Fabricators who weld frames, seats and brackets in short runs need a floor-mounted six-axis arc welding robot arm. It must arrive ready to weld, with wire supply, feeder and torch on board. It stands among several fixtures set all round it, and its front end has to reach between clamps, where a loose cable would catch or pull the torch off the seam. Spatter and grinding dust are constant, and the halls are often unheated.

The maker builds and machines industrial robots. At 800 a year it cannot pay for permanent metal dies for large parts, and skilled fitting hours are short. This is a middle-priced product: cost matters, but not ahead of seam quality.

The arm bolts to an existing cell plate with four M16 anchors on a 290 mm square and two 12 mm locating pins 230 mm apart. A separate cabinet holds the amplifiers and supplies 200 V three-phase. Wire comes on standard 15 kg spools, 300 mm across, 103 mm wide, with a 51 mm bore.

| Need | Target or limit |
|---|---|
| Reach to the wrist's centre | 1,904 mm |
| Payload | 3 kg, centred up to 300 mm from the wrist's centre and 100 mm off the last axis |
| Turning on the base | half a turn each way, no dead angle |
| Speed, three main axes | at least 150°/s |
| Speed, wrist axes | at least 350°/s; last axis 500°/s |
| Repeatability | ±0.1 mm |
| Access | last 600 mm of the arm passes a 180 mm wide gap, torch cable included |
| Welding | 250 A at 60% duty, 1.0 mm wire |
| Mass with a full spool | at most 350 kg |
| Overrun of the main axes | stopped mechanically from full speed at full reach, as ISO 10218-1 asks |

## Design

## Links and loads

The shoulder stands 150 mm ahead of the turn axis. The lower arm is 760 mm long, and the wrist's centre lies 970 mm forward of the elbow and 220 mm above it. Reach is 150 + 760 + √(970² + 220²) = 1,904.6 mm.

The payload gives 3 × 9.81 × 0.3 = 8.8 N·m at bend and roll, and 2.9 N·m at the last axis, the twist. The shoulder's worst case is the arm stretched level. With estimated link masses, and the torch counted in the payload, that is 9.81 × (28 × 0.38 + 39 × 0.86 + 16 × 1.40 + 7.5 × 1.88) ≈ 790 N·m.

## Where wire, current and motors go

| Choice | Taken | Rejected, and why |
|---|---|---|
| Spool | on the turning head | At the elbow its 15.7 kg adds 117 N·m, most of the shoulder's remaining 140 |
| Feeder | above the elbow, 3.8 kg | On the head, the wire would be pushed about 3.4 m to the tip; here it is pushed 1.6 m, for 28 N·m at the shoulder |
| Torch cable | through roll shaft, fork and hollow wrist | A loop outside the forearm has only 9 mm a side in the 180 mm gap |
| Bend and twist motors | across the forearm, with belts in its prongs | Nested drive tubes would have to share the roll shaft's 60 mm bore with the torch cable. The motors cost the elbow 9 N·m |
| Base cables | up the turn axis | A loop round the pedestal would swing through the fixtures' space |

## A full circle with a stop in it

A 24 mm screw head under the turning head is the dog. Against a fixed 25 mm peg at 150 mm radius it would lose 9.4° each way and stop at about 170°. So the peg stands on a slide that the dog pushes 27.5 mm to either side, and the stop comes about 1° past half a turn.

At 197°/s and full reach the arm, rotor and gears carry an estimated 870 J. If the motor still drives, it adds 1,225 × 0.032 / 0.15 ≈ 260 J. An aluminium tube at each end of the slide folds over 32 mm. With a 2.5 mm wall it would fold at about 31 kN and take 990 J, which is 140 too few. So the wall is 3 mm: the force grows as the thickness to the power of 1.5, to about 40 kN, which takes about 1,280 J. The peg is loaded 20 mm above the slide, with about 45 kN as the tube starts to yield: 45,000 × 20 / 1,534 mm³ ≈ 590 MPa, hence tempered 42CrMo4. The M16 dog screw and the slide's keeper take the same blow, and have yet to be worked out. A folded tube is replaced.

Shoulder and elbow have stops faced with rubber, 1° past their ranges. At the shoulder that is too little: the masses above carry ½ × 91 kg·m² × (3.05 rad/s)² ≈ 420 J, which 5 mm of rubber could only take at over 80 kN. It needs crush tubes too, with room for them in head and arm, and they must also take the rotor, the arm's weight and a driving motor. The shoulder's range must shrink by their stroke, as at the forward stop the arm clears the cable box by only a few millimetres. The elbow's stop falls short too: ½ × 16.4 kg·m² × (3.23 rad/s)² ≈ 85 J over 5 mm of rubber means 17 kN, or 67 MPa on a pad of 18 × 14 mm. Its crush tubes, their room and the range that they cost have to be worked out the same way.

## A wrist with a hole through it

The output shaft has a 40 mm bore for the torch cable. Its 72-tooth gear meshes with an 18-tooth pinion at 45 mm centres. On a centred wrist the pinion would lie 45 mm out, at the face of the prong. Moving the twist axis 30 mm forward brings it to √(45² − 30²) = 33.5 mm, inside the 85 mm fork. This leaves 1.5 mm of metal beside the pinion's bore, so that flat is milled, not left as cast.

The roll motor sits 97.5 mm off the roll axis and drives the hollow shaft through a 50:80 gear pair. One crossed roller bearing, 110 × 140 × 16, carries the forearm's overhang.

Backlash matters at the torch. The roll pinion and the twist gear are split and sprung:

- Roll: 4 × 127 N × 25 mm × 80/50 = 20 N·m.
- Twist: 3 × 46 N × 27.5 mm = 3.8 N·m.

Both exceed the rated torques. Hard acceleration still opens the teeth. The lapped bevels' 0.02 mm becomes 1.4 minutes of arc at the flange, or 0.025 mm at the contact tip, 59 mm off axis.

## Torque needed and torque given

| Axis | Needed | Motor × ratio | Rated / peak |
|---|---|---|---|
| Turn | acceleration only | 8.3 × 125.5 = 1,042 N·m; reducer allows 490 | 490 / 1,225 |
| Shoulder | 790 N·m | 8.3 × 141 = 1,170 | 930 / 1,960 |
| Elbow | about 220 | 5.4 × 121 = 653; reducer allows 412 | 412 / 1,029 |
| Roll | about 18 | 0.32 × 80 = 25.6 | 17 / 52 |
| Bend | about 13 | 0.32 × 80 = 25.6 | 16 / 49 |
| Twist | 2.9 | 0.32 × 18 = 5.8 | 3.4 / 10 |

Rated values allow for losses. The main axes use cycloidal reducers with their own output bearings; roll and bend use flat strain wave sets. Every motor has a spring brake and an absolute encoder.

Six M10 screws hold the elbow: 6 × 40 kN × 0.15 × 0.05 m = 1,800 N·m, above the 1,029 peak. That pull needs class 10.9 or better, which the screws' order doesn't name yet. A bare screw head would press on the aluminium at about 380 MPa; a 25 mm washer brings that to 100.

## Pieces for 800 a year

| Family | Material | Process, and what it asks |
|---|---|---|
| Pedestal, turning head | ductile iron | Sand cast and milled; stiff where weight costs the drives little |
| Lower arm, elbow casing, forearm, wrist, covers, cable box, motor hood | aluminium A356 | Sand cast, with openings for the cores and 2 to 3 mm left on the main joint faces |
| Gears | 16MnCr5 | Turned, hobbed, hardened, ground |
| Shafts, tool flange | 42CrMo4 | Turned and drilled |
| Lids, panel, brackets | DC01 and S235 | Laser cut, some bent |
| Cable bush, guide tube, conduit clamps | acetal | Cut from stock; they guide or grip cables without a metal edge |
| Spool drum | ABS | Vacuum formed over a cheap tool |
| Torch mount | phenolic laminate | Turned; no screw or pin touches metal on both sides of it, so the torch stays insulated |
| Torch neck | copper, PTFE sleeve, stainless jacket | Nested straight, then bent as one |

The lower arm has an open channel for the conduit and a closed cell beside it that bears the twist. Motors, reducers, bearings, seals, belts, bevels, feeder and shock sensor are bought.

## Cables that survive the turning

One 22 mm bundle stands in a bore at least 38 mm wide on the turn axis. Half a turn over 290 mm is 620° a metre. A single 50 mm² welding cable twists less readily than thin cores, so six of 10 mm² share the current: 250 × √0.6 = 194 A, or 3.2 A/mm². The data pairs should bear 690° a metre and the welding cores 740; both need testing.

Wires for the four motors beyond the shoulder follow the lower arm in a 31 mm conduit. A second conduit takes welding current, gas and feeder control from the head to the elbow. Two clamps grip it, so shoulder and elbow each have their own bow. The wrist motors' wires twist inside the roll shaft as a separate harness, replaceable alone, and a guide tube keeps the torch cable off them.

## Building and servicing

1. Fit the turn stop to the pedestal, then the head with the turn reducer already on it, then the turn motor.
2. Add the shoulder drive, the lower arm, and the casing with the elbow drive.
3. Fit the roll shaft from the front and its drive from behind. Five screws inside the forearm are reached through plugged holes.
4. Set the wrist between the prongs, push in both pivots, add motors and belts.
5. Lay the harnesses, push in the guide tube, close the covers.
6. Mount spool, feeder and torch.

A fresh battery plugs in before the old one comes out, so the encoders keep their count. Witness dots restore the zeros if it is lost.

## Check against the brief

| Target | Verdict |
|---|---|
| Reach 1,904 mm | Met |
| Payload 3 kg | Met by the rated torques above, but not yet shown for the roll. With the load held out sideways, roll needs about 18 N·m against 17 rated, but only while it lifts: 0.32 × 18 / 17 = 0.34 N·m at the motor. Holding still takes 18 / 80 = 0.23, and lowering, where the losses of 0.11 help, 0.12. Within ±150° each lift is followed by a lowering, so the motor heats as at √((0.34² + 0.12²) / 2) = 0.25 N·m, under its rated 0.32, if both take equally long. Slow lifts with quick returns come near 0.34: that duty must be worked out, then limited or geared for |
| Half a turn each way | Met, ±180° |
| Main axes 150°/s | Met: 197, 175, 185, with the motors at up to 4,120 of 4,500 rpm |
| Wrist 350 and 500°/s | Met: 410, 410, 610, at up to 5,470 of 6,000 rpm |
| Repeatability ±0.1 mm | To be tested |
| 180 mm gap | Met: 162 mm, cable between the prongs |
| 250 A at 60% | Conductors sized for it; heating of the torch and of the packed bundle in the turn axis to be tested |
| Mass 350 kg | Met: 308 kg, of which 28 kg is an estimate for the welding set |
| Overrun stops | Turn's tubes about 13% in hand by estimate, with the motor still driving, but its dog screw and keeper not yet calculated; shoulder and elbow missed; all three to be tested |
| Middle price | Not costed |
| Cell plate | Fits: anchor holes on a 290 mm square, 12 mm reamed holes 230 mm apart |
| Standard spool | Fits: 50.5 mm axle, drum 348 mm across and 116 mm deep |
| Spatter, dust, cold | Not shown. Shaft seals and gaskets are there; their protection must be tested, and the drag of cold grease calculated |
| Few skilled hours | Not counted yet; the wrist takes joint reaming, a cap ground to measure and picked spacers |

Still open:

- The wrist axes have no hard stops, so a lost count at the roll could overtwist the harness in its shaft. The roll needs a stop.
- Only the controller keeps the torch off the head. Its limits must be set and proved before release.
- Wrist body, bend shaft and flexspline are reamed together and must be replaced as a set. The buyer has yet to be asked about that.
- The wire's liner makes a free bow behind the arm, which needs clear space. It stands about 0.8 m behind the turn axis and swings through the fixtures' space, so it must be led closer in, or the buyer must grant the room.

The model that follows doesn't have the crush tubes for shoulder and elbow yet. I won't release it without them.

design.py (build123d, millimetres) builds the pieces and their assembly, and ends with product, the parts list, where each made piece names the folder of its shop programs. Its other words: bodies: what moves as one, the first standing still; joins: how the copies of a body hold; joints: a tree, each at 0 in the pose drawn; stops: copies that meet at the end of a range; couples: gears, screws, belts and cables; followers: pushed along until they touch; order: each copy with the way it comes from, and how far; show: about six seconds of the product at work; stands: false if it is held, hung or bolted down; mounted: what a wall, door or bench holds; pushed: stays until it is moved on; part_of: the larger machine; yearly: how many are made in a year; spec: the ratings, loads, sizes and flows of such a product; turn: leaves its place by turning; drives: what moves each axis; tools: tool points with their payload; unit: two parts of one bought reducer or screw; harnesses: wires and cables with their ends, holds and runs, cut to length; tolerances: datums, sizes and fits that matter, by piece. Part 1 of 5:

FILE: design.py
"""Six-axis arc welding robot, 3 kg at 1904 mm, with spool, feeder and torch. It faces -y."""
import math
from contextlib import contextmanager
from functools import cache

from build123d import *


O, X, Y, Z = Vector(0, 0, 0), Vector(1, 0, 0), Vector(0, 1, 0), Vector(0, 0, 1)

SHOULDER_Z, SHOULDER_Y = 505, -150
ARM_LENGTH = 760
ROLL_Z, FOREARM_LENGTH = 220, 970
TWIST_Y, FLANGE_Z = -30, -175
TURN, SHOULDER, ELBOW, BEND = 5, 4, -14, -5
SHOULDER_RANGE, OVERRUN = (-90, 155), 1  # the stops stand so many degrees past the ranges

STOCK = 3  # left on castings where they are machined
PLAY = 0.04  # of a pilot in its seat, off the shaft
LEAD_IN = 0.8
EDGE_BREAK = 0.3  # on the cut edges that a hand meets
K5 = 0.008  # on a shaft under its bearing; outer rings slide into their seats
NIP = 0.2  # a clamped stack stands so much proud, and takes the screws' whole force
RING_PROUD = 0.5  # likewise the wrist's locating bearings, whose rings may each be 0.15 narrow
PITCH = {3: 0.5, 4: 0.7, 5: 0.8, 6: 1, 8: 1.25, 10: 1.5, 12: 1.75, 16: 2}
TAP_DRILL = {3: 2.5, 4: 3.3, 5: 4.2, 6: 5, 8: 6.8, 10: 8.5, 12: 10.2, 16: 14}
CLEAR = {3: 3.4, 4: 4.5, 5: 5.5, 6: 6.6, 8: 9, 10: 11, 12: 13.5, 16: 18}
CAP_HEAD = {3: (5.5, 2.5), 4: (7, 3), 5: (8.5, 4), 6: (10, 5), 8: (13, 6), 10: (16, 8), 12: (18, 10), 16: (24, 14)}  # head, key
PAD_W, PAD_H, PAD_T = 18, 14, 5  # the rubber facing of each stop

# Servomotors: frame, pilot, bolt circle
LARGE_FRAME, LARGE_PILOT, LARGE_PCD, LARGE_SHAFT = 130, 110, 145, 22
SMALL_FRAME, SMALL_PILOT, SMALL_PCD, SMALL_SHAFT = 60, 50, 70, 8
FLAT, FLAT_LENGTH = 3.4, 6.5  # the D end of an 8 mm shaft, as far as a hub takes it
SMALL_JOURNAL, SMALL_SHOULDER = 12, -3.5  # the end screw clamps spacer and hub against this shoulder

# Cycloidal reducers. Heights run from the case's seat toward the motor
SHOULDER_GEAR = dict(flange=222, thick=22, spigot=190, deep=18, pcd=205, screw=8, carrier=160, face=-66, out_pcd=136, out_screw=8, out_count=18, spot=20, motor=74, ratio=141)
ELBOW_GEAR = dict(flange=190, thick=18, spigot=160, deep=16, pcd=175, screw=6, carrier=134, face=-52, out_pcd=100, out_screw=10, out_count=6, spot=27, motor=70, ratio=121)
FLEX_PCD, SPLINE_PCD, SPLINE_D = 26, 62, 70  # flat strain wave sets of size 20

# Base
ANCHOR, FOOT_R, FOOT_T = 145, 23, 24
PEDESTAL_D, PEDESTAL_Z = 226, 120
CARRIER_D, CARRIER_Z, CARRIER_PCD = 150, 115, 125
PANEL_Y, PANEL_HALF, PANEL_Z0, PANEL_Z1 = 305, 130, 12, 182
HATCH_X, HATCH_Z = 60, 118
SOCKET_X, SOCKET_Z = (-88, -32), 97
USER_SOCKET, FEED_SOCKET, GAS_INLET, WELD_INLET = (11, 50), (44, 50), (70, 32), (96, 50)
ANCHOR_WASHER_T = 6
STOP_R, STOP_Z = 150, 160  # the turn stop, on the roof behind the pedestal
SLIDE_L, SLIDE_W, SLIDE_H, SLIDE_TRAVEL, PEG_D, KEEPER_T = 56, 34, 31, 27.5, 25, 8
BUFFER_D, BUFFER_WALL, BUFFER_L, BUFFER_SUNK, BUFFER_STROKE = 25, 3, 48, 4, 32  # the slide's two crush tubes
SLOT_HALF = SLIDE_L / 2 + BUFFER_L + SLIDE_TRAVEL
BUSH_D, BUSH_FLANGE_T = 56, 3  # the cables' bush
BUSH_Z = CARRIER_Z - 8 - BUSH_FLANGE_T  # the ledge for its flange, under the seal
TRUNK_D, SUPPLY_D = 22, 17  # the bundle in the turn axis, and its branch to the welding bulkhead
BOARD_W, BOARD_H, BOARD_HOLES = 80, 36, (72, 28)

# Turning head
DISC_D, DISC_Z0, DISC_Z1 = 340, 190, 226
DECK_D, DECK_Z = 300, 291
TURN_PCD, TURN_SPIGOT, TUBE_D = 200, 182, 45
TURN_MODULE, TURN_TEETH = 1.5, (28, 108)
TURN_MOTOR = Vector(0, TURN_MODULE * sum(TURN_TEETH) / 2, 294)
SHOULDER_D, SHOULDER_X0, SHOULDER_SEAT, SHOULDER_X1 = 262, -74, -42, 32
LEDGE_Z = 306
TUNNEL_Z = 378  # the roof over the turn axis's cables
LUG_HALF, LUG_R = 20, 167  # the lugs on the shoulder's barrel and on the arm beside it
HORN_X0, HORN_X1, HORN_Z = -100, -70, 428
BOX_X0, BOX_X1 = -236, -96
BOX_OUTLINE = [(-123, 308, 12), (74, 308, 12), (62, 362, 16), (-50, 380, 20), (-117, 340, 12)]  # y, z, radius
DRUM_AT, DRUM_D, DRUM_DEPTH, DRUM_WALL = Vector(128, 108, 566), 348, 116, 2.2
DRUM_LID = DRUM_DEPTH + 0.3  # the lid bears on the axle, just clear of the rim
STAND_T, GUIDE_Y, GUIDE_Z = 8, 265, 730
LINER_D, LINER_Z, OUTLET_ANGLE, WIRE_SLANT = 8, 62, 33, 46  # the wire leaves the half-full coil on a tangent, toward the guide pin

# Lower arm, about the shoulder axis
ARM_X, ARM_WALL, CHANNEL_X = -196, 8, -148
ARM_OUTLINE = [(0, 0, 105), (576, 215, -500), (668, 500, -600), (0, ARM_LENGTH, 88), (-668, 500, -600), (-576, 215, -500)]
HUB_X0, HUB_X1 = -140, -76
TOP_X0, TOP_X1 = -82, -38
CLAMP_Z, CLAMP_X, CLAMP_SCREW_Y, CLAMP_PLATE_T = (222, 486), -250, 57, 8
CONDUIT_D, CONDUIT_X, SADDLE_Z = 31, -170, (354, 462)

# Elbow casing, about the elbow axis
ELBOW_RANGE = (-86, 150)
ELBOW_D, ELBOW_X0, ELBOW_SEAT, ELBOW_X1 = 228, -36, -8, 78
STOPPER_L, STOPPER_R, STOPPER_SUNK, STOPPER_LEAD = 50, 109, 10, 25  # lead: degrees from the arm's lug to a stopper that it touches
CASE_X0, CASE_X1, CASE_Y0, CASE_Y1, CASE_Z0, CASE_Z1 = -188, 62, -277, -160, 92, 262
NOSE_D, NOSE_Y, NOSE_PCD = 172, -322, 155
ROLL_MODULE, ROLL_TEETH = 1.5, (50, 80)
ROLL_DRIVE, ROLL_DRIVE_PCD = Vector(-91, -234, 185), 96
FEEDER_HALF, FEEDER_Y0, FEEDER_Y1, FEEDER_Z0, FEEDER_Z1, WIRE_Z = 64, -75, 195, 121, 223, 188
JUNCTION_AT = Vector(-132, -52, 178)

# Forearm, about the wrist point
FORK_X0, FORK_X1, SIDE_X, COVER_X = -40.5, 44.5, 56, 81
FORE_OUTLINE = [(0, 0, 54), (295, -62, 60), (560, -72, 50), (560, -56, 50), (320, 96, -100)]
CHEST_Y, CHEST_Z, BELLY_Y = 408, 49, 250
LID_Y1, LID_LAND = 602, 9
COLLAR_D, COLLAR_Y0, COLLAR_Y1 = 162, 616, 633
COLLAR_PCD, COLLAR_SEAT, COLLAR_SEAT_D = 74, 612, 87  # the screws inside the chest, and their machined seat
ARCH_Y, ARCH_Z = 128, 78
GUIDE_D, GUIDE_WALL, GUIDE_Y0, GUIDE_LENGTH = 32, 1.5, CHEST_Y - 6, 310  # the torch cable's tube
BELT_PITCH, BELT_X, MOTOR_X, MOTOR_Z = 4.5, 71.5, 51, -66
BEND_PULLEYS, BEND_MOTOR_Y = (22, 22), 298.8  # for a belt of 711
TWIST_PULLEYS, TWIST_MOTOR_Y = (16, 48), 387.5  # for a belt of 932

# Wrist, about the wrist point
CHEEK_X0, CHEEK_X1 = FORK_X0 + 1.5, FORK_X1 - 1.5
WRIST_Z0, WRIST_Z1 = -138, -64
PAIR_Z, CAP_Z = -134, -132  # the top of the twist bearings, and the floor that their cap bears on
PIVOT_X = SIDE_X - 9 + RING_PROUD  # the seat of the far pivot bearing
BEND_SEAT, BEND_SET = 35, 41  # from the wrist's middle to the bend output shaft, and to the flexspline
WRIST_PLATE = [(-31, -61, 18), (31, -61, 18), (33, -2, 16), (26, 20, 10), (-26, 20, 10), (-33, -2, 16)]
BEVEL_TEETH, TWIST_TEETH = (16, 24), (18, 72)  # module 1
PINION_X = math.sqrt((sum(TWIST_TEETH) / 2) ** 2 - TWIST_Y ** 2)
TWIST_SPLIT, SPRUNG_WIDTH = -125.5, 4.9  # where the halves of the twist gear meet, and the upper one
FLANGE_D, FLANGE_BORE, FLANGE_PCD = 70, 40, 56

# Torch, from the flange
NECK_D, NECK_Z, NECK_R = 14, -124, 45
SLEEVE_D, CORE_D, CORE_BORE = 12, 10, 6  # inside the jacket: the insulating sleeve and the conductor
SLEEVE_PLAY = 0.2  # inside and out, to nest the three while straight; bending flattens the jacket by more, and locks them
SLEEVE_Z, JACKET_Z, CORE_END = -134, -137, 9
NECK_FEEDS, NECK_BENDS = (38, 96, 34), (5, 51)


# ---------------------------------------------------------------- sketching and features

ACROSS = {"x": Plane.YZ, "y": Plane.XZ, "z": Plane.XY}  # sketches have (y, z), (x, z) or (x, y)
ALONG = {"x": X, "y": Y, "z": Z}
CUT = Mode.SUBTRACT
CUTTERS = {"recesses": [], "holes": []}  # what machined() takes out of the piece in hand
WORK = []  # the turning and milling features as they are drawn; the machine programs follow them


def level(axis, at):
    return ACROSS[axis].offset(-at if axis == "y" else at)


def facing(at, way):
    """The plane through a point that looks along way."""
    across = Y if abs(way.X) > 0.9 else X
    return Plane(Vector(at), x_dir=across - way * way.dot(across), z_dir=way)


def ring(d, count, at=O, way=Z, start=0):
    """The points of a bolt circle."""
    turns = [math.radians(start + 360 * k / count) for k in range(count)]
    return [facing(at, way).from_local_coords((d / 2 * math.cos(t), d / 2 * math.sin(t))) for t in turns]


def corners(w, h, at=O, way=Z):
    return [facing(at, way).from_local_coords((u * w / 2, v * h / 2)) for u, v in ((1, 1), (-1, 1), (-1, -1), (1, -1))]


def oblong(u0, u1, v0, v1, r=0):
    """A rectangle with round corners, as an outline."""
    return [(u0 + r, v0 + r, r), (u1 - r, v0 + r, r), (u1 - r, v1 - r, r), (u0 + r, v1 - r, r)]


def grown(outline, by):
    return [(u, v, r + by) for u, v, r in outline]


def swung(outline, angle):
    """An outline turned about its origin."""
    return [(*tuple(Vector(u, v).rotate(Axis.Z, angle))[:2], r) for u, v, r in outline]


def tangents(outline):
    """An outline is a string laid anticlockwise round circles (u, v, radius); a negative radius is a hollow. Gives its straight runs."""
    runs = []
    for (u0, v0, r0), (u1, v1, r1) in zip(outline, outline[1:] + outline[:1]):
        turn = math.atan2(v1 - v0, u1 - u0) - math.asin((r1 - r0) / math.hypot(u1 - u0, v1 - v0))
        out = Vector(math.sin(turn), -math.cos(turn))
        runs.append((Vector(u0, v0) + out * r0, Vector(u1, v1) + out * r1))
    return runs


def sketch(outline, plane=Plane.XY):
    if len(outline) == 1:
        return plane * Pos(*outline[0][:2]) * Face(Wire.make_circle(outline[0][2]))
    runs, edges = tangents(outline), []
    for (a, b), (c, _) in zip(runs, runs[1:] + runs[:1]):
        edges.append(Edge.make_line(a, b))
        if (c - b).length > 1e-6:
            edges.append(Edge.make_tangent_arc(b, b - a, c))
    return plane * Face(Wire(edges))


def cornered(points):
    """The outline of a polygon whose corners (u, v) or (u, v, radius) are given."""
    spots = [Vector(*p[:2]) for p in points]
    if sum(a.cross(b).Z for a, b in zip(spots, spots[1:] + spots[:1])) < 0:
        return cornered(points[::-1])
    outline = []
    for k, spot in enumerate(spots):
        come, go = (spot - spots[k - 1]).normalized(), (spots[(k + 1) % len(spots)] - spot).normalized()
        r = points[k][2] if len(points[k]) > 2 else 0
        centre = spot + (go - come) * (r / abs(come.cross(go).Z)) if r else spot
        outline.append((centre.X, centre.Y, math.copysign(r, come.cross(go).Z)))
    return outline


def prism(outline, axis, lo, hi, edge=0):
    """An outline drawn out along an axis; edge rounds its two ends."""
    way = ALONG[axis]
    solid = Solid.extrude(sketch(outline, level(axis, lo)), way * (hi - lo))
    return solid.fillet(edge, [e for e in solid.edges() if abs((e @ 0 - e @ 1).dot(way)) < 1e-6]) if edge else solid


def slab(outline, axis, lo, hi, edge=0, mode=Mode.ADD):
    add(prism(outline, axis, lo, hi, edge), mode=mode)


def block(x0, x1, y0, y1, z0, z1, r=0, mode=Mode.ADD):
    solid = Solid.make_box(x1 - x0, y1 - y0, z1 - z0, Plane((x0, y0, z0)))
    add(solid.fillet(r, solid.edges()) if r else solid, mode=mode)


def rod(at, way, d, length, mode=Mode.ADD):
    add([Solid.make_cylinder(d / 2, length, facing(p, way)) for p in (at if isinstance(at, list) else [at])], mode=mode)


def revolved(profile, at=O, way=Z):
    """A profile of (diameter, height) or (diameter, height, corner radius), revolved at one point or a list of them."""
    solid = Solid.revolve(sketch(cornered([(p[0] / 2, *p[1:]) for p in profile]), Plane.XZ), 360, Axis.Z)
    return [facing(p, way) * solid for p in (at if isinstance(at, list) else [at])]


def spun(profile, at=O, way=Z, mode=Mode.ADD):
    add(revolved(profile, at, way), mode=mode)


def lofted(axis, rows, ruled=False, mode=Mode.ADD):
    """A loft through rows of (place along the axis, outline)."""
    add(Solid.make_loft([sketch(outline, level(axis, at)).outer_wire() for at, outline in rows], ruled), mode=mode)


def blend(part, radius):
    """Fillets the seam that the last feature made."""
    fillet(part.edges(Select.NEW), radius)


def turned(profile):
    WORK.append(dict(kind="turn", profile=profile))
    spun(profile)


def grooved(d, z, width):
    WORK.append(dict(kind="groove", d=d, z0=z, z1=z + width))
    spun([(d, z), (d + 4, z), (d + 4, z + width), (d, z + width)], mode=CUT)


def skimmed(at, way, w, h, stock=STOCK):
    """An open face, w by h about a point."""
    WORK.append(dict(kind="skim", at=Vector(at), way=way, w=w, h=h, stock=stock))
    CUTTERS["recesses"].append(Solid.extrude(sketch(oblong(-w / 2, w / 2, -h / 2, h / 2), facing(at, way)), way * (stock + 1)))


def pocketed(at, way, outline, height, cored=0):
    """A recess whose floor passes through at. cored: the width of the rim that is left to cut."""
    WORK.append(dict(kind="pocket", at=Vector(at), way=way, outline=outline, height=height, cored=cored))
    CUTTERS["recesses"].append(Solid.extrude(sketch(outline, facing(at, way)), way * height))


def bored(at, way, d, depth, cored=0, fit=False, over=0):
    """A round recess from at inward, in stock that stands over so much higher. A fit has a lead-in; it is bored H7, or above 100 milled to a gauge."""
    WORK.append(dict(kind="bore", points=at if isinstance(at, list) else [Vector(at)], way=way, d=d, depth=depth, cored=cored, fit=fit, over=over))
    mouth = [(d, -LEAD_IN), (d + 2 * LEAD_IN, 0), (0, 0)] if fit else [(d, over), (0, over)]
    CUTTERS["recesses"] += revolved([(0, -depth), (d, -depth), *mouth], at, way)


def edges_broken(at, way):
    """The free edges of the faces in this plane are broken on the mill, and what it can't follow is filed before the coat. That chamfer is not drawn"""
    WORK.append(dict(kind="edges", at=Vector(at), way=way))


def back_faced(at, way, d, height, through):
    """A round face on the far side of a wall, cut by a disc that passes a hole of the size through."""
    WORK.append(dict(kind="back", at=Vector(at), way=way, d=d, height=height, through=through))
    CUTTERS["recesses"] += revolved([(0, -height), (d, -height), (d, 0), (0, 0)], at, way)


def drilled(points, way, d, depth):
    WORK.append(dict(kind="hole", points=points, way=way, d=d, depth=depth))
    CUTTERS["holes"] += revolved([(0, -depth - 0.3 * d), (d, -depth), (d, 0.5), (0, 0.5)], points, way)


def tapped(points, way, d, depth, pitch=None):
    core, deep = round(d - pitch, 1) if pitch else TAP_DRILL[d], depth + 2.5 * (pitch or PITCH[d])
    WORK.append(dict(kind="hole", points=points, way=way, d=core, depth=deep, tap=d, pitch=pitch, length=depth))
    CUTTERS["holes"] += revolved([(0, -deep - 0.3 * core), (core, -deep), (core, -depth), (d, -depth), (d, 0.5), (0, 0.5)], points, way)


def reamed(points, way, d, depth, together=False):
    """together: drilled and reamed in one pass with the pieces that share the pins."""
    pilot = d - (0.2 if d <= 13 else 0.5)
    WORK.append(dict(kind="hole", points=points, way=way, d=pilot, depth=depth + 1, ream=d, length=depth, together=together))
    step = [(d, -depth - 1)] if together else [(pilot, -depth), (d, -depth)]
    CUTTERS["holes"] += revolved([(0, -depth - 1 - 0.3 * pilot), (pilot, -depth - 1), *step, (d, 0.5), (0, 0.5)], points, way)


def zero_mark(at, way):
    """A witness dot. At an axis's zero those on its two links line up, which gives the encoder its count of turns again"""
    drilled([Vector(at)], way, 2.5, 1)


def machined(piece):
    """The piece with its faces, recesses and holes cut."""
    part = piece.part
    for cutters in CUTTERS.values():
        part = part - cutters if cutters else part
        cutters.clear()
    return part


def keyway(width, reach, z0, z1):
    WORK.append(dict(kind="keyway", w=width, to=reach, z0=z0, z1=z1))
    block(0, reach, -width / 2, width / 2, z0 - 1, z1 + 1, mode=CUT)


def flank(module, count, r, backlash):
    """Half the angle of an involute tooth (20 degrees) at radius r."""
    base = module * count / 2 * math.cos(math.radians(20))
    involute = lambda a: math.tan(a) - a
    return (math.pi * module / 2 - backlash) / (module * count) + involute(math.radians(20)) - involute(math.acos(min(base / r, 1)))


def hobbed(module, count, z0, z1, backlash=0.08):
    """Spur teeth, the first on +x."""
    WORK.append(dict(kind="teeth", module=module, teeth=count, z0=z0, z1=z1, backlash=backlash))
    root, tip = module * (count / 2 - 1.25), module * (count / 2 + 1.2)
    start = max(root, module * count / 2 * math.cos(math.radians(20)))
    radii = [start + (tip - start) * f for f in (0, 0.45, 1)]
    side = [(X * r).rotate(Axis.Z, 180 / count - math.degrees(flank(module, count, r, backlash))) for r in radii]
    edges = []
    for points in (side, [Vector(v.X, -v.Y) for v in side]):
        foot = points[0] * (root / start)
        edges += [Edge.make_three_point_arc(*points), *([Edge.make_line(foot, points[0])] if start > root else [])]
    edges += [Edge.make_line(v, Vector(v.X, -v.Y)) for v in (foot, side[-1])]
    gap = Solid.extrude(Pos(0, 0, z0) * Face(Wire(edges)), Z * (z1 - z0))
    add([Rot(0, 0, (k + 0.5) * 360 / count) * gap for k in range(count)], mode=CUT)


def sheet(outline, thickness, holes, windows=(), bend=None):
    """A flat blank on z = 0 with holes (x, y, d). bend: (x, inside radius) folds all beyond x up square."""
    cutouts = [[(x, y, d / 2)] for x, y, d in holes] + list(windows)
    WORK.append(dict(kind="sheet", outline=outline, thickness=thickness, cutouts=cutouts, bend=bend))
    flat = prism(outline, "z", 0, thickness) - [prism(c, "z", -1, thickness + 1) for c in cutouts]
    if not bend:
        return add(flat)
    x, r = bend
    end = x + allowance(r, thickness)
    base = flat & prism(oblong(-2000, x, -2000, 2000), "z", -1, 50)
    leg = flat & prism(oblong(end, 2000, -2000, 2000), "z", -1, 50)
    knee = Solid.revolve(base.faces().sort_by(Axis.X)[-1], 90, Axis((x, 0, thickness + r), -Y))
    add([base, knee, Pos(x + r + thickness, 0, r + thickness) * Rot(0, -90, 0) * Pos(-end, 0, 0) * leg])


def angle_edges_broken(x, r, thickness):
    """For a bent plate that is too long to tumble."""
    for at, way in ((O, -Z), (Z * thickness, Z), (X * (x + r), -X), (X * (x + r + thickness), X)):
        edges_broken(at, way)


def allowance(r, thickness):
    """The length of blank in a square bend."""
    return math.pi / 2 * (r + (0.38 if r <= thickness else 0.43) * thickness)


# ---------------------------------------------------------------- the skin: each link's outer body

SHOULDER_AT = Vector(0, SHOULDER_Y, SHOULDER_Z)
ROLL_AT = Vector(0, 0, ROLL_Z)
TWIST_AT = Vector(0, TWIST_Y, 0)
ANCHORS = corners(2 * ANCHOR, 2 * ANCHOR, Z * FOOT_T)


@cache
def pedestal_skin():
    foot = [c for lobe, waist in zip(ANCHORS, ring(556, 4, start=90)) for c in ((lobe.X, lobe.Y, FOOT_R), (waist.X, waist.Y, -150))]
    with BuildPart() as p:
        slab(foot, "z", -STOCK, FOOT_T + 2)
        fillet(p.edges().group_by(Axis.Z)[-1], 5)
        spun([(0, 5), (PEDESTAL_D + 26, 5), (PEDESTAL_D + 26, FOOT_T - 1), (PEDESTAL_D, FOOT_T + 4, 16), (PEDESTAL_D, PEDESTAL_Z + STOCK, 4), (0, PEDESTAL_Z + STOCK)])
        add(prism(oblong(-118, 118, 52, 205, 8), "z", 12, STOP_Z - 1, 3) - prism([(0, 0, PEDESTAL_D / 2 + 3)], "z", PEDESTAL_Z + STOCK, DISC_Z0))  # cable duct
        slab(oblong(-SLOT_HALF - 10, SLOT_HALF + 10, STOP_R - 33, STOP_R + 33, 6), "z", STOP_Z - 5, STOP_Z + 2)  # seat of the turn stop
        block(-9, 9, 186, 206, STOP_Z, DISC_Z0 - 2, 2)  # lug with the turn's zero mark
        slab(oblong(-PANEL_HALF, PANEL_HALF, PANEL_Z0, PANEL_Z1, 14), "y", 185, PANEL_Y + 20, 8)
        block(-200, 200, PANEL_Y + STOCK, 400, 0, 200, mode=CUT)
    return p.part


HEAD_ROWS = [(232, -88, 92, -120, 10, 60), (285, -90, 118, -158, 0, 62), (340, -84, 126, -200, -20, 52), (395, -77, 112, -240, -32, 40),
             (450, -70, 90, -271, -38, 26), (505, -68, 50, -282, -42, 16), (548, -66, 26, -270, -46, 10)]  # z, x0, x1, y0, y1, corner
SHOULDER_STOPS = [(Pos(SHOULDER_AT) * Rot(limit - side * OVERRUN, 0, 0), side) for limit, side in zip(SHOULDER_RANGE, (1, -1))]  # the arm's frame at each stop, and the side that meets it
TOP_PORT_WAY = Z.rotate(Axis.X, 28)
TOP_PORT = SHOULDER_AT - X * 16 + TOP_PORT_WAY * (SHOULDER_D / 2 + 3)


@cache
def head_skin():
    with BuildPart() as p:
        deck = [(0, DISC_Z0 - STOCK), (DISC_D - 2, DISC_Z0 - STOCK), (DISC_D, DISC_Z1, 6), (DECK_D + 2, DISC_Z1 + 2, 12), (DECK_D, DECK_Z, 10), (0, DECK_Z)]
        add(revolved(deck), rotation=(0, 0, 90))
        lofted("z", [(z, oblong(*row)) for z, *row in HEAD_ROWS])
        blend(p, 25)
        spun([(0, SHOULDER_X0 - STOCK), (SHOULDER_D, SHOULDER_X0 - STOCK), (SHOULDER_D, SHOULDER_X1 + STOCK, 14), (0, SHOULDER_X1 + STOCK)], SHOULDER_AT, X)
        slab(cornered([(76, -135, 10), (100, -135, 10), (135, -52, 50), (204, -46, 18), (204, 170, 18), (76, 170, 18)]), "z", LEDGE_Z - 20, LEDGE_Z + STOCK, 4)  # ledge for the spool stand
        slab(grown(BOX_OUTLINE, 15), "x", BOX_X1 - STOCK, -71, 2)  # seat of the cable box
        slab(oblong(-67, 67, 20, TURN_MOTOR.Y + 67, 24), "z", 215, TURN_MOTOR.Z + STOCK)  # seat of the turn motor
        block(-80, 36, -48, 34, 270, TUNNEL_Z + 10, 12)  # cable tunnel
        slab(cornered([(70, 240, 8), (125, 240, 20), (215, 290, 40), (268, 375, 20), (268, HORN_Z + STOCK, 8), (222, HORN_Z + STOCK, 8), (170, 385, 40), (70, 370, 8)]), "x", HORN_X0, HORN_X1, 5)
        block(SHOULDER_X0 + 1, -48, SHOULDER_Y - LUG_HALF, SHOULDER_Y + LUG_HALF, 620, SHOULDER_Z + LUG_R, 4)  # lug with the shoulder's zero mark
        for frame, side in SHOULDER_STOPS:
            face = LUG_HALF + PAD_T
            add(frame * prism(oblong(*sorted((side * face, side * (face + 75))), 125, LUG_R + 4, 3), "x", BOX_X1, -50))  # the shoulder's stops
        spun([(0, -6), (24, -6), (20, 0, 2), (0, 0)], TOP_PORT, TOP_PORT_WAY)  # grease boss
    return p.part


@cache
def box_skin():
    with BuildPart() as p:
        lofted("x", [(BOX_X0, grown(BOX_OUTLINE, -2.6)), (BOX_X1 + STOCK, BOX_OUTLINE)], ruled=True)
        fillet(p.edges().group_by(Axis.X)[0], 7)
    return p.part


ARM_SIDE = [(-132, -130), (-132, -30, 60), (-166, 105, 120), (ARM_X - 2, 172, 40), (ARM_X - 2, 522, 60), (-76, 870), (-58, 870),
            (-62, 680, 150), (-116, 495, 150), (-113, 200, 200), (-102, 90, 200), (-102, -130)]  # x, z, radius


@cache
def arm_skin():
    with BuildPart() as p:
        slab(ARM_OUTLINE, "x", -220, -40)
        slab(cornered(ARM_SIDE), "y", -130, 130, mode=Mode.INTERSECT)
        blend(p, 5)
        floor = cornered([(-230, -140), (HUB_X0 + 2, -140), (HUB_X0 + 2, 110, 60), (CHANNEL_X, 200, 100), (CHANNEL_X, 497, 150), (-111, 645, 30), (TOP_X0 + 2, 682, 20), (TOP_X0 + 2, 880), (-230, 880)])
        walls = Solid.make_loft([sketch(grown(ARM_OUTLINE, (CHANNEL_X - x) / 38 - ARM_WALL - 0.5), level("x", x)).outer_wire() for x in (-220, -40)], True)  # 1.5 degrees of draft
        add(walls & prism(floor, "y", -130, 130), mode=CUT)  # the conduit's channel
        spun([(0, HUB_X0 - STOCK), (220, HUB_X0 - STOCK, 5), (222, -128), (240, -126, 4), (242, HUB_X1 + STOCK), (0, HUB_X1 + STOCK)], O, X)
        spun([(0, TOP_X0 - 2), (126, TOP_X0 - 2), (128, -68), (194, -68, 6), (196, TOP_X1 + STOCK), (0, TOP_X1 + STOCK)], Z * ARM_LENGTH, X)
        block(-118, -99, -72, -44, 100, 212, 4)  # pad for a label
        block(-114, BOX_X1 + PAD_H, -LUG_HALF, LUG_HALF, 110, LUG_R, 2)  # the shoulder's stop lug, with its zero mark
        block(-118, -102, -62, -34, 486, 508, 4)  # pad for the shipping bracket
        block(-92, -76, -54, -24, 594, 632, 3)  # pad under the elbow
        block(-135, -118, -120, -100, 4, 34, 2)  # pad on the hub's rim
        root, tip = (Vector(-STOPPER_L / 2 - PAD_T, -r).rotate(Axis.Z, STOPPER_LEAD) + Y * ARM_LENGTH for r in (STOPPER_R - PAD_W, STOPPER_R + PAD_W / 2 + 3))
        slab(cornered([(root.X, root.Y), (-root.X, root.Y), (-tip.X, tip.Y, 2), (tip.X, tip.Y, 2)]), "x", -80, TOP_X1 - 1)  # the elbow's stop lug
    return p.part


CASE_BEAM = [(0, 0, 110), (-222, 84, 26), (-186, -14, 36)]


@cache
def casing_skin():
    with BuildPart() as p:
        block(CASE_X0, CASE_X1, CASE_Y0, CASE_Y1 + 20, CASE_Z0, CASE_Z1, 14)
        spun([(0, NOSE_Y - STOCK), (NOSE_D, NOSE_Y - STOCK), (NOSE_D, -303), (180, -300, 4), (184, -196, 12), (0, -196)], ROLL_AT, Y)
        blend(p, 12)
        slab(CASE_BEAM, "x", ELBOW_X0 + 2, ELBOW_X1, 16)
        blend(p, 12)
        add(prism(oblong(-220, 100, 70, 300), "y", CASE_Y1 + STOCK, -100) - prism(grown(CASE_BEAM, 0.3), "x", ELBOW_X0 + 1.7, ELBOW_X1 + 0.3, 16), mode=CUT)
        spun([(0, ELBOW_X0 - STOCK), (ELBOW_D, ELBOW_X0 - STOCK), (ELBOW_D + 2, 44, 20), (200, 70), (0, 70)], O, X)
        lug = [(-345, 90, 5), (NOSE_Y - STOCK, 90, 2), (NOSE_Y - STOCK, 74, 5), (-250, 74, 5), (-250, 104, 5), (-345, 104, 5)]
        slab(cornered([(y, ROLL_Z + z, r) for y, z, r in lug]), "x", -20, 20, 4)  # roll zero mark
        blend(p, 3)
        spun([(0, -4), (32, -4), (26, 10, 2), (0, 10)], (-100, -254, CASE_Z1))  # grease boss
        block(-150, ELBOW_X0 + 10, CASE_Y0 + 1, CASE_Y1 - 4, CASE_Z0 - 4, CASE_Z0 + 24, 8)  # step under the gear room
        slab(cornered([(-84, CASE_Z0), (-84, 86), (-38, 80, 40), (-36, 20), (-26, 20), (-26, CASE_Z0)]), "y", -216, -207)  # rib between box and beam
        spun([(0, -3), (20, -3), (16, 4, 2), (0, 4)], [Vector(ELBOW_X0 + 2, -148, z) for z in (11, -25)], -X)  # bosses for a cable saddle
    return p.part


@cache
def forearm_skin():
    with BuildPart() as p:
        slab(FORE_OUTLINE, "x", -SIDE_X - 2, SIDE_X + 2)
        slab(cornered([(-70, -140), (BELLY_Y - 30, -140), (BELLY_Y, -28, 10), (CHEST_Y + 2, -28), (CHEST_Y + 2, 80), (-70, 80)]), "x", FORK_X0, FORK_X1, mode=CUT)
        slab(oblong(-54, 54, CHEST_Y, COLLAR_Y0 + 8, 6), "z", -56, CHEST_Z + STOCK)
        spun([(0, COLLAR_Y0), (COLLAR_D - 1, COLLAR_Y0, 5), (COLLAR_D, COLLAR_Y1 + STOCK), (0, COLLAR_Y1 + STOCK)], O, Y)
        block(-18, 18, COLLAR_Y0 - 10, COLLAR_Y0 + 8, 53, 83, 3)  # roll zero mark
        for x in (FORK_X0 - 8, FORK_X1):
            slab(cornered([(CHEST_Y + 8, -14), (CHEST_Y + 8, 43), (250, 10, 200), (170, 20), (170, -14)]), "x", x, x + 8)  # gussets
        band = prism([(0, ARCH_Z - 54, 54)], "y", 40, 220) - prism([(1, ARCH_Z - 52, 45)], "y", 40, 220)
        flare = cornered([(ARCH_Y - 70, 36), (ARCH_Y - 16, 42, 35), (ARCH_Y - 10, 90), (ARCH_Y + 10, 90), (ARCH_Y + 20, 34, 45), (ARCH_Y + 75, 10), (ARCH_Y - 70, 10)])
        add(band & prism(flare, "x", -60, 60))  # the arch over the torch cable
    return p.part


@cache
def cover_skin():
    """The far cover; the near one is its mirror image."""
    with BuildPart() as p:
        lofted("x", [(SIDE_X - 2, FORE_OUTLINE), (COVER_X, grown(FORE_OUTLINE, -0.6))], ruled=True)
        fillet(p.edges().group_by(Axis.X)[-1], 7)
    return p.part


CHEEK = [(0, 0, 50), (-74, -44, -30), (-38, -78, 10), (2, -78, 10)]
GEAR_CASE_FACE = [(25, 37, 5), (-14, 44, 5), (-20, 22, 9), (-21, -41, 5), (20, -2, 10)]
GEAR_CASE = [(25, 37, 8), (-14, 44, 8), (-22, 12, 23), (-25, -37, 10), (20, -2, 14)]


@cache
def wrist_skin():
    with BuildPart() as p:
        spun([(0, WRIST_Z0), (97, WRIST_Z0), (96, -92, 60), (86, WRIST_Z1 + 2, 8), (0, WRIST_Z1 + 2)], TWIST_AT)
        slab(WRIST_PLATE, "z", WRIST_Z0 - STOCK, WRIST_Z0 + 10, 2)
        slab(CHEEK, "x", -33, -23, 2)
        slab(CHEEK, "x", 23, 32, 2)
        spun([(0, 28), (96, 28), (92, 2 - CHEEK_X0, 3), (0, 2 - CHEEK_X0)], O, -X)
        spun([(0, 28), (94, 28), (84, CHEEK_X1 + 2, 8), (0, CHEEK_X1 + 2)], O, X)
        lofted("x", [(15, GEAR_CASE_FACE), (25, GEAR_CASE), (34, grown(GEAR_CASE, -1))], ruled=True)  # bevel gear case
        spun([(0, WRIST_Z0), (29, WRIST_Z0), (29, -117), (25, -113), (25, -10), (0, -10)], X * PINION_X)  # way of the pinion shaft
        slab(cornered([(-27, 16, 8), (-46, -42, 6), (-8, -50, 6), (8, 16, 8)]), "x", 24, 40, 3)  # the gear case's flat front
        spun([(0, WRIST_Z0 + 4), (100, WRIST_Z0 + 4), (100, WRIST_Z0 + 16, 1.5), (0, WRIST_Z0 + 16)], TWIST_AT)  # bead round the foot
        block(32, 50, -62, -42, -130, -88, 4)  # grease boss
        slab([(5, -96, 12), (36, -86, 12), (0, -70, 12)], "x", -36, -25, 3)  # lug behind the near cheek
    return p.part


# ---------------------------------------------------------------- castings

CARRIER_SCREWS = ring(CARRIER_PCD, 9, Z * 97)
PANEL_SCREWS = [Vector(x, PANEL_Y, z) for x in (10 - PANEL_HALF, 0, PANEL_HALF - 10) for z in (PANEL_Z0 + 10, PANEL_Z1 - 10)]
BASE_CLIP, EARTH_AT = Vector(-17, 199, 132), Vector(-92, 199, 146)
STOP_AT = Vector(0, STOP_R, STOP_Z)
KEEPER_SCREWS = [Vector(x, y) for x in (-45, -15, 15, 45) for y in (-25, 25)]
PLUG_D, PLUG_PITCH = 9.728, 0.907  # grease ports Rc 1/8


@cache
def cast_pedestal():
    with BuildPart() as p:
        add(pedestal_skin())
        spun([(0, -10), (192, -10), (188, 95, 12), (52, 95, 5), (52, 130), (0, 130)], mode=CUT)
        slab(oblong(-60, 60, 20, 92, 10), "y", 0, 210, mode=CUT)
        column = revolved([(0, 0), (PEDESTAL_D - 8, 0), (PEDESTAL_D - 8, 100, 10), (PEDESTAL_D + 28, 118, 10), (PEDESTAL_D + 28, 200), (0, 200)])
        add(prism(oblong(-107, 107, 82, 185, 6), "z", 24, STOP_Z - 13, 4) - column - prism(oblong(STOP_R - 32, 200, STOP_Z - SLIDE_H - 9, 200, 6), "x", -120, 120), mode=CUT)
        slab(oblong(STOCK - SLOT_HALF, SLOT_HALF - STOCK, STOP_R + STOCK - SLIDE_W / 2, STOP_R - STOCK + SLIDE_W / 2, 6), "z", STOP_Z - SLIDE_H + STOCK, STOP_Z + 10, 3, mode=CUT)
        slab(oblong(9 - PANEL_HALF, PANEL_HALF - 9, PANEL_Z0 + 9, PANEL_Z1 - 9, 8), "y", 195, PANEL_Y + 10, 4, mode=CUT)
        rod([v + Y * STOCK for v in PANEL_SCREWS], -Y, 15, 115)
        rod([BASE_CLIP - Y * 6, EARTH_AT - Y * 6], Y, 24, 8)
    return p.part


def make_pedestal():
    with BuildPart() as p:
        add(cast_pedestal())
        skimmed(O, -Z, 2 * (ANCHOR + FOOT_R) + 4, 2 * (ANCHOR + FOOT_R) + 4)
        bored([v - Z * 2 for v in CARRIER_SCREWS], -Z, 20, 2, over=1)
        pocketed(Z * PEDESTAL_Z, Z, [(0, 0, PEDESTAL_D / 2 + 1)], STOCK + 1, cored=88)
        pocketed(STOP_AT, Z, oblong(-SLOT_HALF - 22, SLOT_HALF + 22, -42, 34, 10), 3)
        pocketed(STOP_AT - Z * SLIDE_H, Z, oblong(-SLOT_HALF, SLOT_HALF, -SLIDE_W / 2, SLIDE_W / 2, 4.5), SLIDE_H)
        tapped([STOP_AT + v for v in KEEPER_SCREWS], Z, 8, 20)
        zero_mark((0, 191, DISC_Z0 - 2), Z)
        bored(Z * PEDESTAL_Z, Z, CARRIER_D, PEDESTAL_Z - CARRIER_Z, cored=52, fit=True)
        bored(Z * CARRIER_Z, Z, 62, CARRIER_Z - BUSH_Z, cored=52, fit=True)  # seal 45 x 62 x 8
        bored(Z * BUSH_Z, Z, BUSH_D, 10, cored=52, fit=True)
        drilled(ring(CARRIER_PCD, 9, Z * CARRIER_Z), Z, CLEAR[10], 20)
        bored([v + Z * 2 for v in ANCHORS], Z, 33, 2, over=1)
        drilled(corners(2 * ANCHOR, 2 * ANCHOR), -Z, CLEAR[16], FOOT_T + 3)
        reamed([Vector(x, 115, 0) for x in (-115, 115)], -Z, 12, 14)  # locating holes
        skimmed((0, PANEL_Y, (PANEL_Z0 + PANEL_Z1) / 2), Y, 2 * PANEL_HALF + 4, PANEL_Z1 - PANEL_Z0 + 4)
        tapped(PANEL_SCREWS, Y, 5, 12)
        bored([BASE_CLIP + Y * 2, EARTH_AT + Y * 2], Y, 28, 2, over=1)
        tapped([BASE_CLIP, EARTH_AT], Y, 5, 9)
        for at, way in ((O, -Z), (Z * PEDESTAL_Z, Z), (STOP_AT, Z), (Y * PANEL_Y, Y)):
            edges_broken(at, way)
    return machined(p)


def on_shoulder(x):
    return SHOULDER_AT + X * x


TURN_SCREWS = ring(TURN_PCD, 8, Z * DISC_Z0, start=22.5)
BOX_SCREWS = [Vector(BOX_X1, y, z) for y, z in ((-142, 318), (-20, 402), (83, 371), (93, 310))]
STAND_SCREWS = corners(30, 90, (175, DRUM_AT.Y, LEDGE_Z))
HEAD_CLIP = Vector(TRUNK_D / 2 + 2, -TRUNK_D / 2 - 8, TUNNEL_Z - 40)  # it holds the bundle on the axis
LEAD_HOLE = Vector(36, -4, TUNNEL_Z - 16.5)
# The robot is hoisted folded, with its lower arm laid back, by three slings: two eyes, and a third in the barrel that is taken out afterward
EYE_AT, LEDGE_EYE, BARREL_EYE = Vector((HORN_X0 + HORN_X1) / 2, 245, HORN_Z), Vector(95, 150, LEDGE_Z), Vector(0, SHOULDER_Y + 46, SHOULDER_Z + 115)
DOG_AT = Vector(0, -STOP_R, DISC_Z0)
BULKHEAD_AT = Vector(HORN_X0 + 2, 150, 312)
BULKHEAD_SCREWS = [Vector(26, 26), Vector(-26, 26), Vector(26, -26)]
CORE_SLOTS = [swung([(124, -18, 12), (124, 18, 12)], angle) for angle in (-140, -40, 25, 155)]  # the main core's four prints, open below
HEAD_PORTS = [(Vector(-8, SHOULDER_Y + 129, SHOULDER_Z), Y), (Vector(168, 0, 208), X), (Vector(-168, 0, 208), -X)]


def motor_bosses(seat):
    """They keep the motor's screw holes out of the grease. The axis is x"""
    spun([(0, 12), (22, 12), (22, 31, 4), (0, 31)], ring(LARGE_PCD, 4, seat, X, 45), -X)


@cache
def cast_head():
    with BuildPart() as room:
        lofted("z", [(z + 22, grown(oblong(*row), -15)) for z, *row in HEAD_ROWS[:5]])
        spun([(0, 252), (268, 252, 8), (268, 277, 8), (0, 277)])
        spun([(0, -100), (250, -100), (250, SHOULDER_X1), (218, SHOULDER_X1 + 16), (218, 160), (0, 160)], SHOULDER_AT, X, CUT)
        block(20, 130, -280, -200, 420, 490, mode=CUT)  # the core ends bluntly in front of the shoulder motor's recess
        slab([(0, 0, 36), (0, TURN_MOTOR.Y, 86)], "z", 240, 288, mode=CUT)
        block(-110, 38, -50, 60, 280, TUNNEL_Z + 12, 12, mode=CUT)
        rod((70, -70, 350), Y, 40, 70)  # the core's window
        for slot in CORE_SLOTS:
            slab(slot, "z", DISC_Z0 - 20, 270, 5)
    with BuildPart() as p:
        add(head_skin())
        add(room.part, mode=CUT)
        spun([(0, 180), (174, 180), (172, 238, 5), (38, 238), (38, 264), (43, 300), (0, 300)], mode=CUT)  # centre gear and cable way
        spun([(0, 197), (56, 197, 5), (58, 280), (104, 284), (104, 300), (0, 300)], Y * TURN_MOTOR.Y, mode=CUT)
        slab(oblong(-36, 22, 298, TUNNEL_Z, 10), "x", -110, 24, 5, mode=CUT)
        rod(HEAD_CLIP, X, 18, 16)
        spun([(0, -90), (220, -90), (220, SHOULDER_SEAT - STOCK), (184, SHOULDER_SEAT - STOCK), (180, 14, 8), (104, 14), (104, SHOULDER_X1 + STOCK),
              (186, SHOULDER_X1 + STOCK), (194, 160), (0, 160)], SHOULDER_AT, X, CUT)
        motor_bosses(on_shoulder(SHOULDER_X1))
    return p.part


def reducer_seat(gear, face, seat):
    """Recess, register and screws for a cycloidal reducer, and the motor's seat behind it. The axis is x."""
    bored(face, -X, gear["flange"] + 4, (seat - face).X, cored=gear["spigot"] - 8)
    bored(seat, -X, gear["spigot"], gear["deep"] + 1, cored=gear["spigot"] - 10, fit=True)
    tapped(ring(gear["pcd"], 16, seat, X), -X, gear["screw"], 21)
    motor = seat + X * gear["motor"]
    bored(motor + X * STOCK, X, 178, STOCK, cored=104, over=1)
    bored(motor, X, LARGE_PILOT, 8, cored=104, fit=True)
    tapped(ring(LARGE_PCD, 4, motor, X, 45), X, 8, 21)


def make_turning_head():
    with BuildPart() as p:
        add(cast_head())
        skimmed(Z * DISC_Z0, -Z, DISC_D + 2, DISC_D + 2)
        bored(Z * DISC_Z0, -Z, TURN_SPIGOT, 9, cored=172, fit=True)  # through the floor of the motor's well
        bored(Z * 238, -Z, TUBE_D, 24, cored=38, fit=True)
        tapped(TURN_SCREWS, -Z, 10, 27)
        pocketed(TURN_MOTOR, Z, oblong(-68, 68, -66.5, 69, 12), STOCK + 1)
        bored(TURN_MOTOR, Z, LARGE_PILOT, 8, cored=104, fit=True)
        tapped(ring(LARGE_PCD, 4, TURN_MOTOR, Z, 45), Z, 8, 21)
        pocketed((164, DRUM_AT.Y, LEDGE_Z), Z, oblong(-48, 50, -66, 72, 10), STOCK + 1)
        tapped(STAND_SCREWS, Z, 8, 23)
        pocketed(EYE_AT, Z, oblong(-26, 26, -45, 36, 10), STOCK + 1)
        bored(LEDGE_EYE + Z * STOCK, Z, 32, STOCK, over=1)
        bored(BARREL_EYE + Z * 13, Z, 32, 13, over=1)
        tapped([EYE_AT], Z, 12, 24)
        tapped([LEDGE_EYE], Z, 12, 24)
        tapped([BARREL_EYE], Z, 12, 22)
        tapped([DOG_AT], -Z, 16, 29)
        zero_mark(on_shoulder(SHOULDER_X0 + 7) + Z * LUG_R, Z)
        tapped([TOP_PORT], TOP_PORT_WAY, PLUG_D, 10, PLUG_PITCH)
        drilled([TOP_PORT], TOP_PORT_WAY, 8.8, 48)
        pocketed(on_shoulder(SHOULDER_X0), -X, [(0, 0, 123)], 7, cored=14)
        reducer_seat(SHOULDER_GEAR, on_shoulder(SHOULDER_X0), on_shoulder(SHOULDER_SEAT))
        pocketed((BOX_X1, 0, 0), -X, oblong(-162, 112, -420, -294.5, 10), 5)
        tapped(BOX_SCREWS, -X, 5, 13)
        pocketed(BULKHEAD_AT, -X, oblong(-36, 36, -36, 36, 10), 3)
        tapped([facing(BULKHEAD_AT, -X).from_local_coords(v) for v in BULKHEAD_SCREWS], -X, 5, 13)
        drilled([LEAD_HOLE], X, 20, 13)
        tapped([HEAD_CLIP], -X, 5, 10)
        for at, way in HEAD_PORTS:
            bored(at + way * 2, way, 16, 2, over=1)
            tapped([at], way, PLUG_D, 10, PLUG_PITCH)
            drilled([at], way, 8.8, 44 if at.Z > 400 else 83)
        zero_mark((0, DISC_D / 2 - 0.8, DISC_Z0 + 5), Y)
        for at, way in ((Z * DISC_Z0, -Z), (TURN_MOTOR, Z), (Z * LEDGE_Z, Z), (EYE_AT, Z), (X * BOX_X1, -X), (X * SHOULDER_X0, -X), (X * (SHOULDER_X1 + STOCK), X)):
            edges_broken(at, way)
    return machined(p)


_a, _b = tangents(grown(BOX_OUTLINE, -4))[3]
BOX_GLAND = Vector(-185, (_a.X + _b.X) / 2, (_a.Y + _b.Y) / 2)
BOX_GLAND_WAY = Vector(0, _b.Y - _a.Y, _a.X - _b.X).normalized()
_a, _b = tangents(grown(BOX_OUTLINE, -0.5))[1]
BOX_OUTLET = Vector(BULKHEAD_AT.X - 25, *tuple(_a + (_b - _a) * 0.3)[:2])  # toward the welding bulkhead
BOX_OUTLET_WAY = Vector(0, _b.Y - _a.Y, _a.X - _b.X).normalized()
GLAND_SCREWS = 58
BOX_ROOM = [*((y, z, r - wall) for (y, z, r), wall in zip(BOX_OUTLINE, (5, 5, 5, 11))), (-118.5, 332, 7)]  # the wall is thicker under the gland


@cache
def box_with_ears():
    with BuildPart() as p:
        add(box_skin())
        for v in BOX_SCREWS:
            root = v + (Vector(BOX_X1, -20, 330) - v).normalized() * 12
            ear = [(v.Y, v.Z, 7), (root.Y, root.Z, 9)]
            lofted("x", [(BOX_X1 - 10, ear), (BOX_X1 + STOCK, grown(ear, 0.4))], ruled=True)
    return p.part


@cache
def cast_cable_box():
    with BuildPart() as p:
        add(box_with_ears())
        lofted("x", [(BOX_X0 + 6, grown(BOX_ROOM, -3.5)), (BOX_X1 + 5, BOX_ROOM)], ruled=True, mode=CUT)
    return p.part


def make_cable_box():
    with BuildPart() as p:
        add(cast_cable_box())
        skimmed((BOX_X1, -25, 350), X, 256, 124)
        drilled(BOX_SCREWS, X, CLEAR[5], 11)
        pocketed(BOX_GLAND, BOX_GLAND_WAY, oblong(-39, 39, -24, 24, 12), 4)
        bored(BOX_GLAND, BOX_GLAND_WAY, 30, 12)
        tapped(ring(GLAND_SCREWS, 2, BOX_GLAND, BOX_GLAND_WAY), BOX_GLAND_WAY, 5, 13)
        drilled([BOX_OUTLET], BOX_OUTLET_WAY, 25, 7)
    return machined(p)


ARM_COVER_SCREWS = [Vector(ARM_X, y, z) for z in (CLAMP_Z[0], sum(CLAMP_Z) / 2, CLAMP_Z[1]) for y in (-CLAMP_SCREW_Y, CLAMP_SCREW_Y)]
ARM_WINDOWS = [Vector(CHANNEL_X, -12, z) for z in (262, 408)]
SADDLES = [Vector(CONDUIT_X + CONDUIT_D / 2 + 2, CONDUIT_D / 2 + 8, z) for z in SADDLE_Z]

@cache
def cast_lower_arm():
    with BuildPart() as p:
        add(arm_skin())
        for v in ARM_COVER_SCREWS:
            slab(sorted([(v.Y, v.Z, 7), (math.copysign(66.5 - (v.Z - CLAMP_Z[0]) / 36, v.Y), v.Z, 7)]), "x", ARM_X - 2, CHANNEL_X + 4)
        rod([v - X * 2 for v in SADDLES], X, 20, 10)  # the saddles' seats
        cell = cornered([(-114, 140, 5), (-135, 140, 5), (CHANNEL_X + 6, 200, 94), (CHANNEL_X + 6, 496, 144), (-106.5, 638, 5), (-82, 638, 5), (-123, 496, 157), (-120, 200, 200)])
        add(prism(grown(ARM_OUTLINE, -ARM_WALL), "x", -220, -40) & prism(cell, "y", -130, 130), mode=CUT)  # the closed cell that bears the twist
        rod([v - X for v in ARM_WINDOWS], X, 44, 9, mode=CUT)  # its core's windows
        spun([(0, SHOULDER_SEAT + SHOULDER_GEAR["face"] + STOCK), (154, SHOULDER_SEAT + SHOULDER_GEAR["face"] + STOCK), (154, -88), (198, -88, 3), (202, -60), (0, -60)], O, X, CUT)
        spun([(0, HUB_X0 - 10), (108, HUB_X0 - 10), (96, -120, 8), (0, -120)], O, X, CUT)
        rod((ELBOW_SEAT + ELBOW_GEAR["face"] + STOCK, 0, ARM_LENGTH), X, 128, 40, mode=CUT)
    return p.part


def make_lower_arm():
    with BuildPart() as p:
        add(cast_lower_arm())
        for gear, z, outer, inner, seat in ((SHOULDER_GEAR, 0, HUB_X0, HUB_X1, SHOULDER_SEAT), (ELBOW_GEAR, ARM_LENGTH, TOP_X0, TOP_X1, ELBOW_SEAT)):
            floor = seat + gear["face"]
            skimmed((inner, 0, z), X, 246, 246)
            mouth = inner if z else -88
            bored((mouth, 0, z), X, gear["carrier"], mouth - floor, fit=True)
            drilled(ring(gear["out_pcd"], gear["out_count"], (floor, 0, z), X), X, CLEAR[gear["out_screw"]], floor - outer + 1)
            bored(ring(gear["out_pcd"], gear["out_count"], (outer - 2, 0, z), X), -X, gear["spot"], 2, over=2)
        skimmed((ARM_X, 0, 348), -X, 170, 380, 2)
        tapped(ARM_COVER_SCREWS, -X, 5, 14)
        bored([v - X * 2 for v in SADDLES], -X, 24, 2, over=1)
        tapped(SADDLES, -X, 5, 12)
        zero_mark((BOX_X1 + PAD_H - 5, 0, LUG_R), Z)
        zero_mark((TOP_X1 - 1, 0, ARM_LENGTH - ELBOW_D / 2 - 4), X)
        for at, way in ((X * HUB_X1, X), (X * TOP_X1, X), (X * ARM_X, -X)):
            edges_broken(at, way)
    return machined(p)


def on_roll(y):
    return ROLL_AT + Y * y


CASE_SCREWS = [Vector(x, CASE_Y1, z) for x, z in ((-178, 252), (-146, 252), (-178, 102), (-146, 102),
                                                  (-112, 253), (-46, 253), (52, 252), (53, 178), (52, 132), (-25, 132), (-112, 101))]
FEEDER_SEAT = Vector(20, -114, 116)
CASE_CLIP = Vector(-129, -224, 244)
ROLL_CLIP, WRIST_CLIP = Vector(-12, -212, 165), Vector(-64, -203, 246)
STOPPER_ANGLES = (ELBOW_RANGE[0] - OVERRUN - STOPPER_LEAD, ELBOW_RANGE[1] + OVERRUN + STOPPER_LEAD)
STOPPERS = [Rot(a, 0, 0) * Location(facing((ELBOW_X0 + STOPPER_SUNK, 0, -STOPPER_R), -X)) for a in STOPPER_ANGLES]
STOPPER_SCREWS = ring(30, 2, Y * -3.5)
ROLL_OUTLET = Vector(88, -286, ROLL_Z)  # the roll gear's grease leaves here, across the room from its inlet
CASE_PORTS = [(Vector(26, 112, 0), Y), (Vector(26, 0, -112), -Z), (Vector(-100, -254, CASE_Z1 + 8), Z), (ROLL_OUTLET, X)]


@cache
def cast_elbow_casing():
    with BuildPart() as room:
        slab(grown(CASE_BEAM, -8), "x", ELBOW_X0 + 10, ELBOW_X1 - 8, 8)
        rod(X * -60, X, 216, 160, mode=CUT)
        slab(cornered([(CASE_X0 + 8, CASE_Z0 + 8, 7), (-36, CASE_Z0 + 8, 5), (-36, 122, 5), (CASE_X1 - 8, 122, 7), (CASE_X1 - 8, CASE_Z1 - 5, 7), (CASE_X0 + 8, CASE_Z1 - 8, 7)]), "y", ROLL_DRIVE.Y + 2, -150)
        block(-20, 46, -226, -172, 90, 130, 6)
        slab(oblong(CASE_X0 + 9, -150, CASE_Z0 + 9, CASE_Z1 - 9, 8), "y", CASE_Y0 + 8, -220, 5)
        slab(oblong(-54, CASE_X1 + 10, CASE_Z0 + 10, 133, 6), "y", CASE_Y1 - 8, CASE_Y1 + 12, mode=CUT)  # lip that leads the cover's land round the beam
        block(-54, -30, CASE_Y1 - 8, CASE_Y1 + 12, CASE_Z0, 120, mode=CUT)
        rod([v + Y * 12 for v in CASE_SCREWS], -Y, 13, 130, mode=CUT)
        rod([CASE_CLIP, ROLL_CLIP, WRIST_CLIP], -Y, 16, 40, mode=CUT)
        rod(STOPPERS[0].position - X * 4, X, 76, 21, mode=CUT)  # behind the stopper's slot
    with BuildPart() as p:
        add(casing_skin())
        slab(oblong(-18, 58, -146, -82, 8), "z", 104, FEEDER_SEAT.Z + 2)
        add(room.part, mode=CUT)
        slab(cornered([(-48, 85), (-35, 85), (-35, 112), (80, 112), (80, 128), (-48, 128)]), "y", CASE_Y1 - 0.5, CASE_Y1 + 10, mode=CUT)  # where no cutter reaches
        slab([(ROLL_DRIVE.X, ROLL_DRIVE.Z, 42), (0, ROLL_Z, 64)], "y", -269, -246, 2, mode=CUT)
        spun([(0, -340), (130, -340), (127, -247), (74, -247), (74, -220), (0, -220)], ROLL_AT, Y, CUT)
        spun([(0, -4), (74, -4), (74, 16), (45, 16), (43, 39.8, 2), (0, 39.8)], ROLL_DRIVE, -Y, CUT)
        motor = ELBOW_SEAT + ELBOW_GEAR["motor"] + STOCK
        spun([(0, -50), (188, -50), (188, ELBOW_SEAT - STOCK), (154, ELBOW_SEAT - STOCK), (150, 44, 8), (104, 44), (104, motor), (182, motor), (186, 100), (0, 100)], O, X, CUT)
        motor_bosses(X * (motor - STOCK))
    return p.part
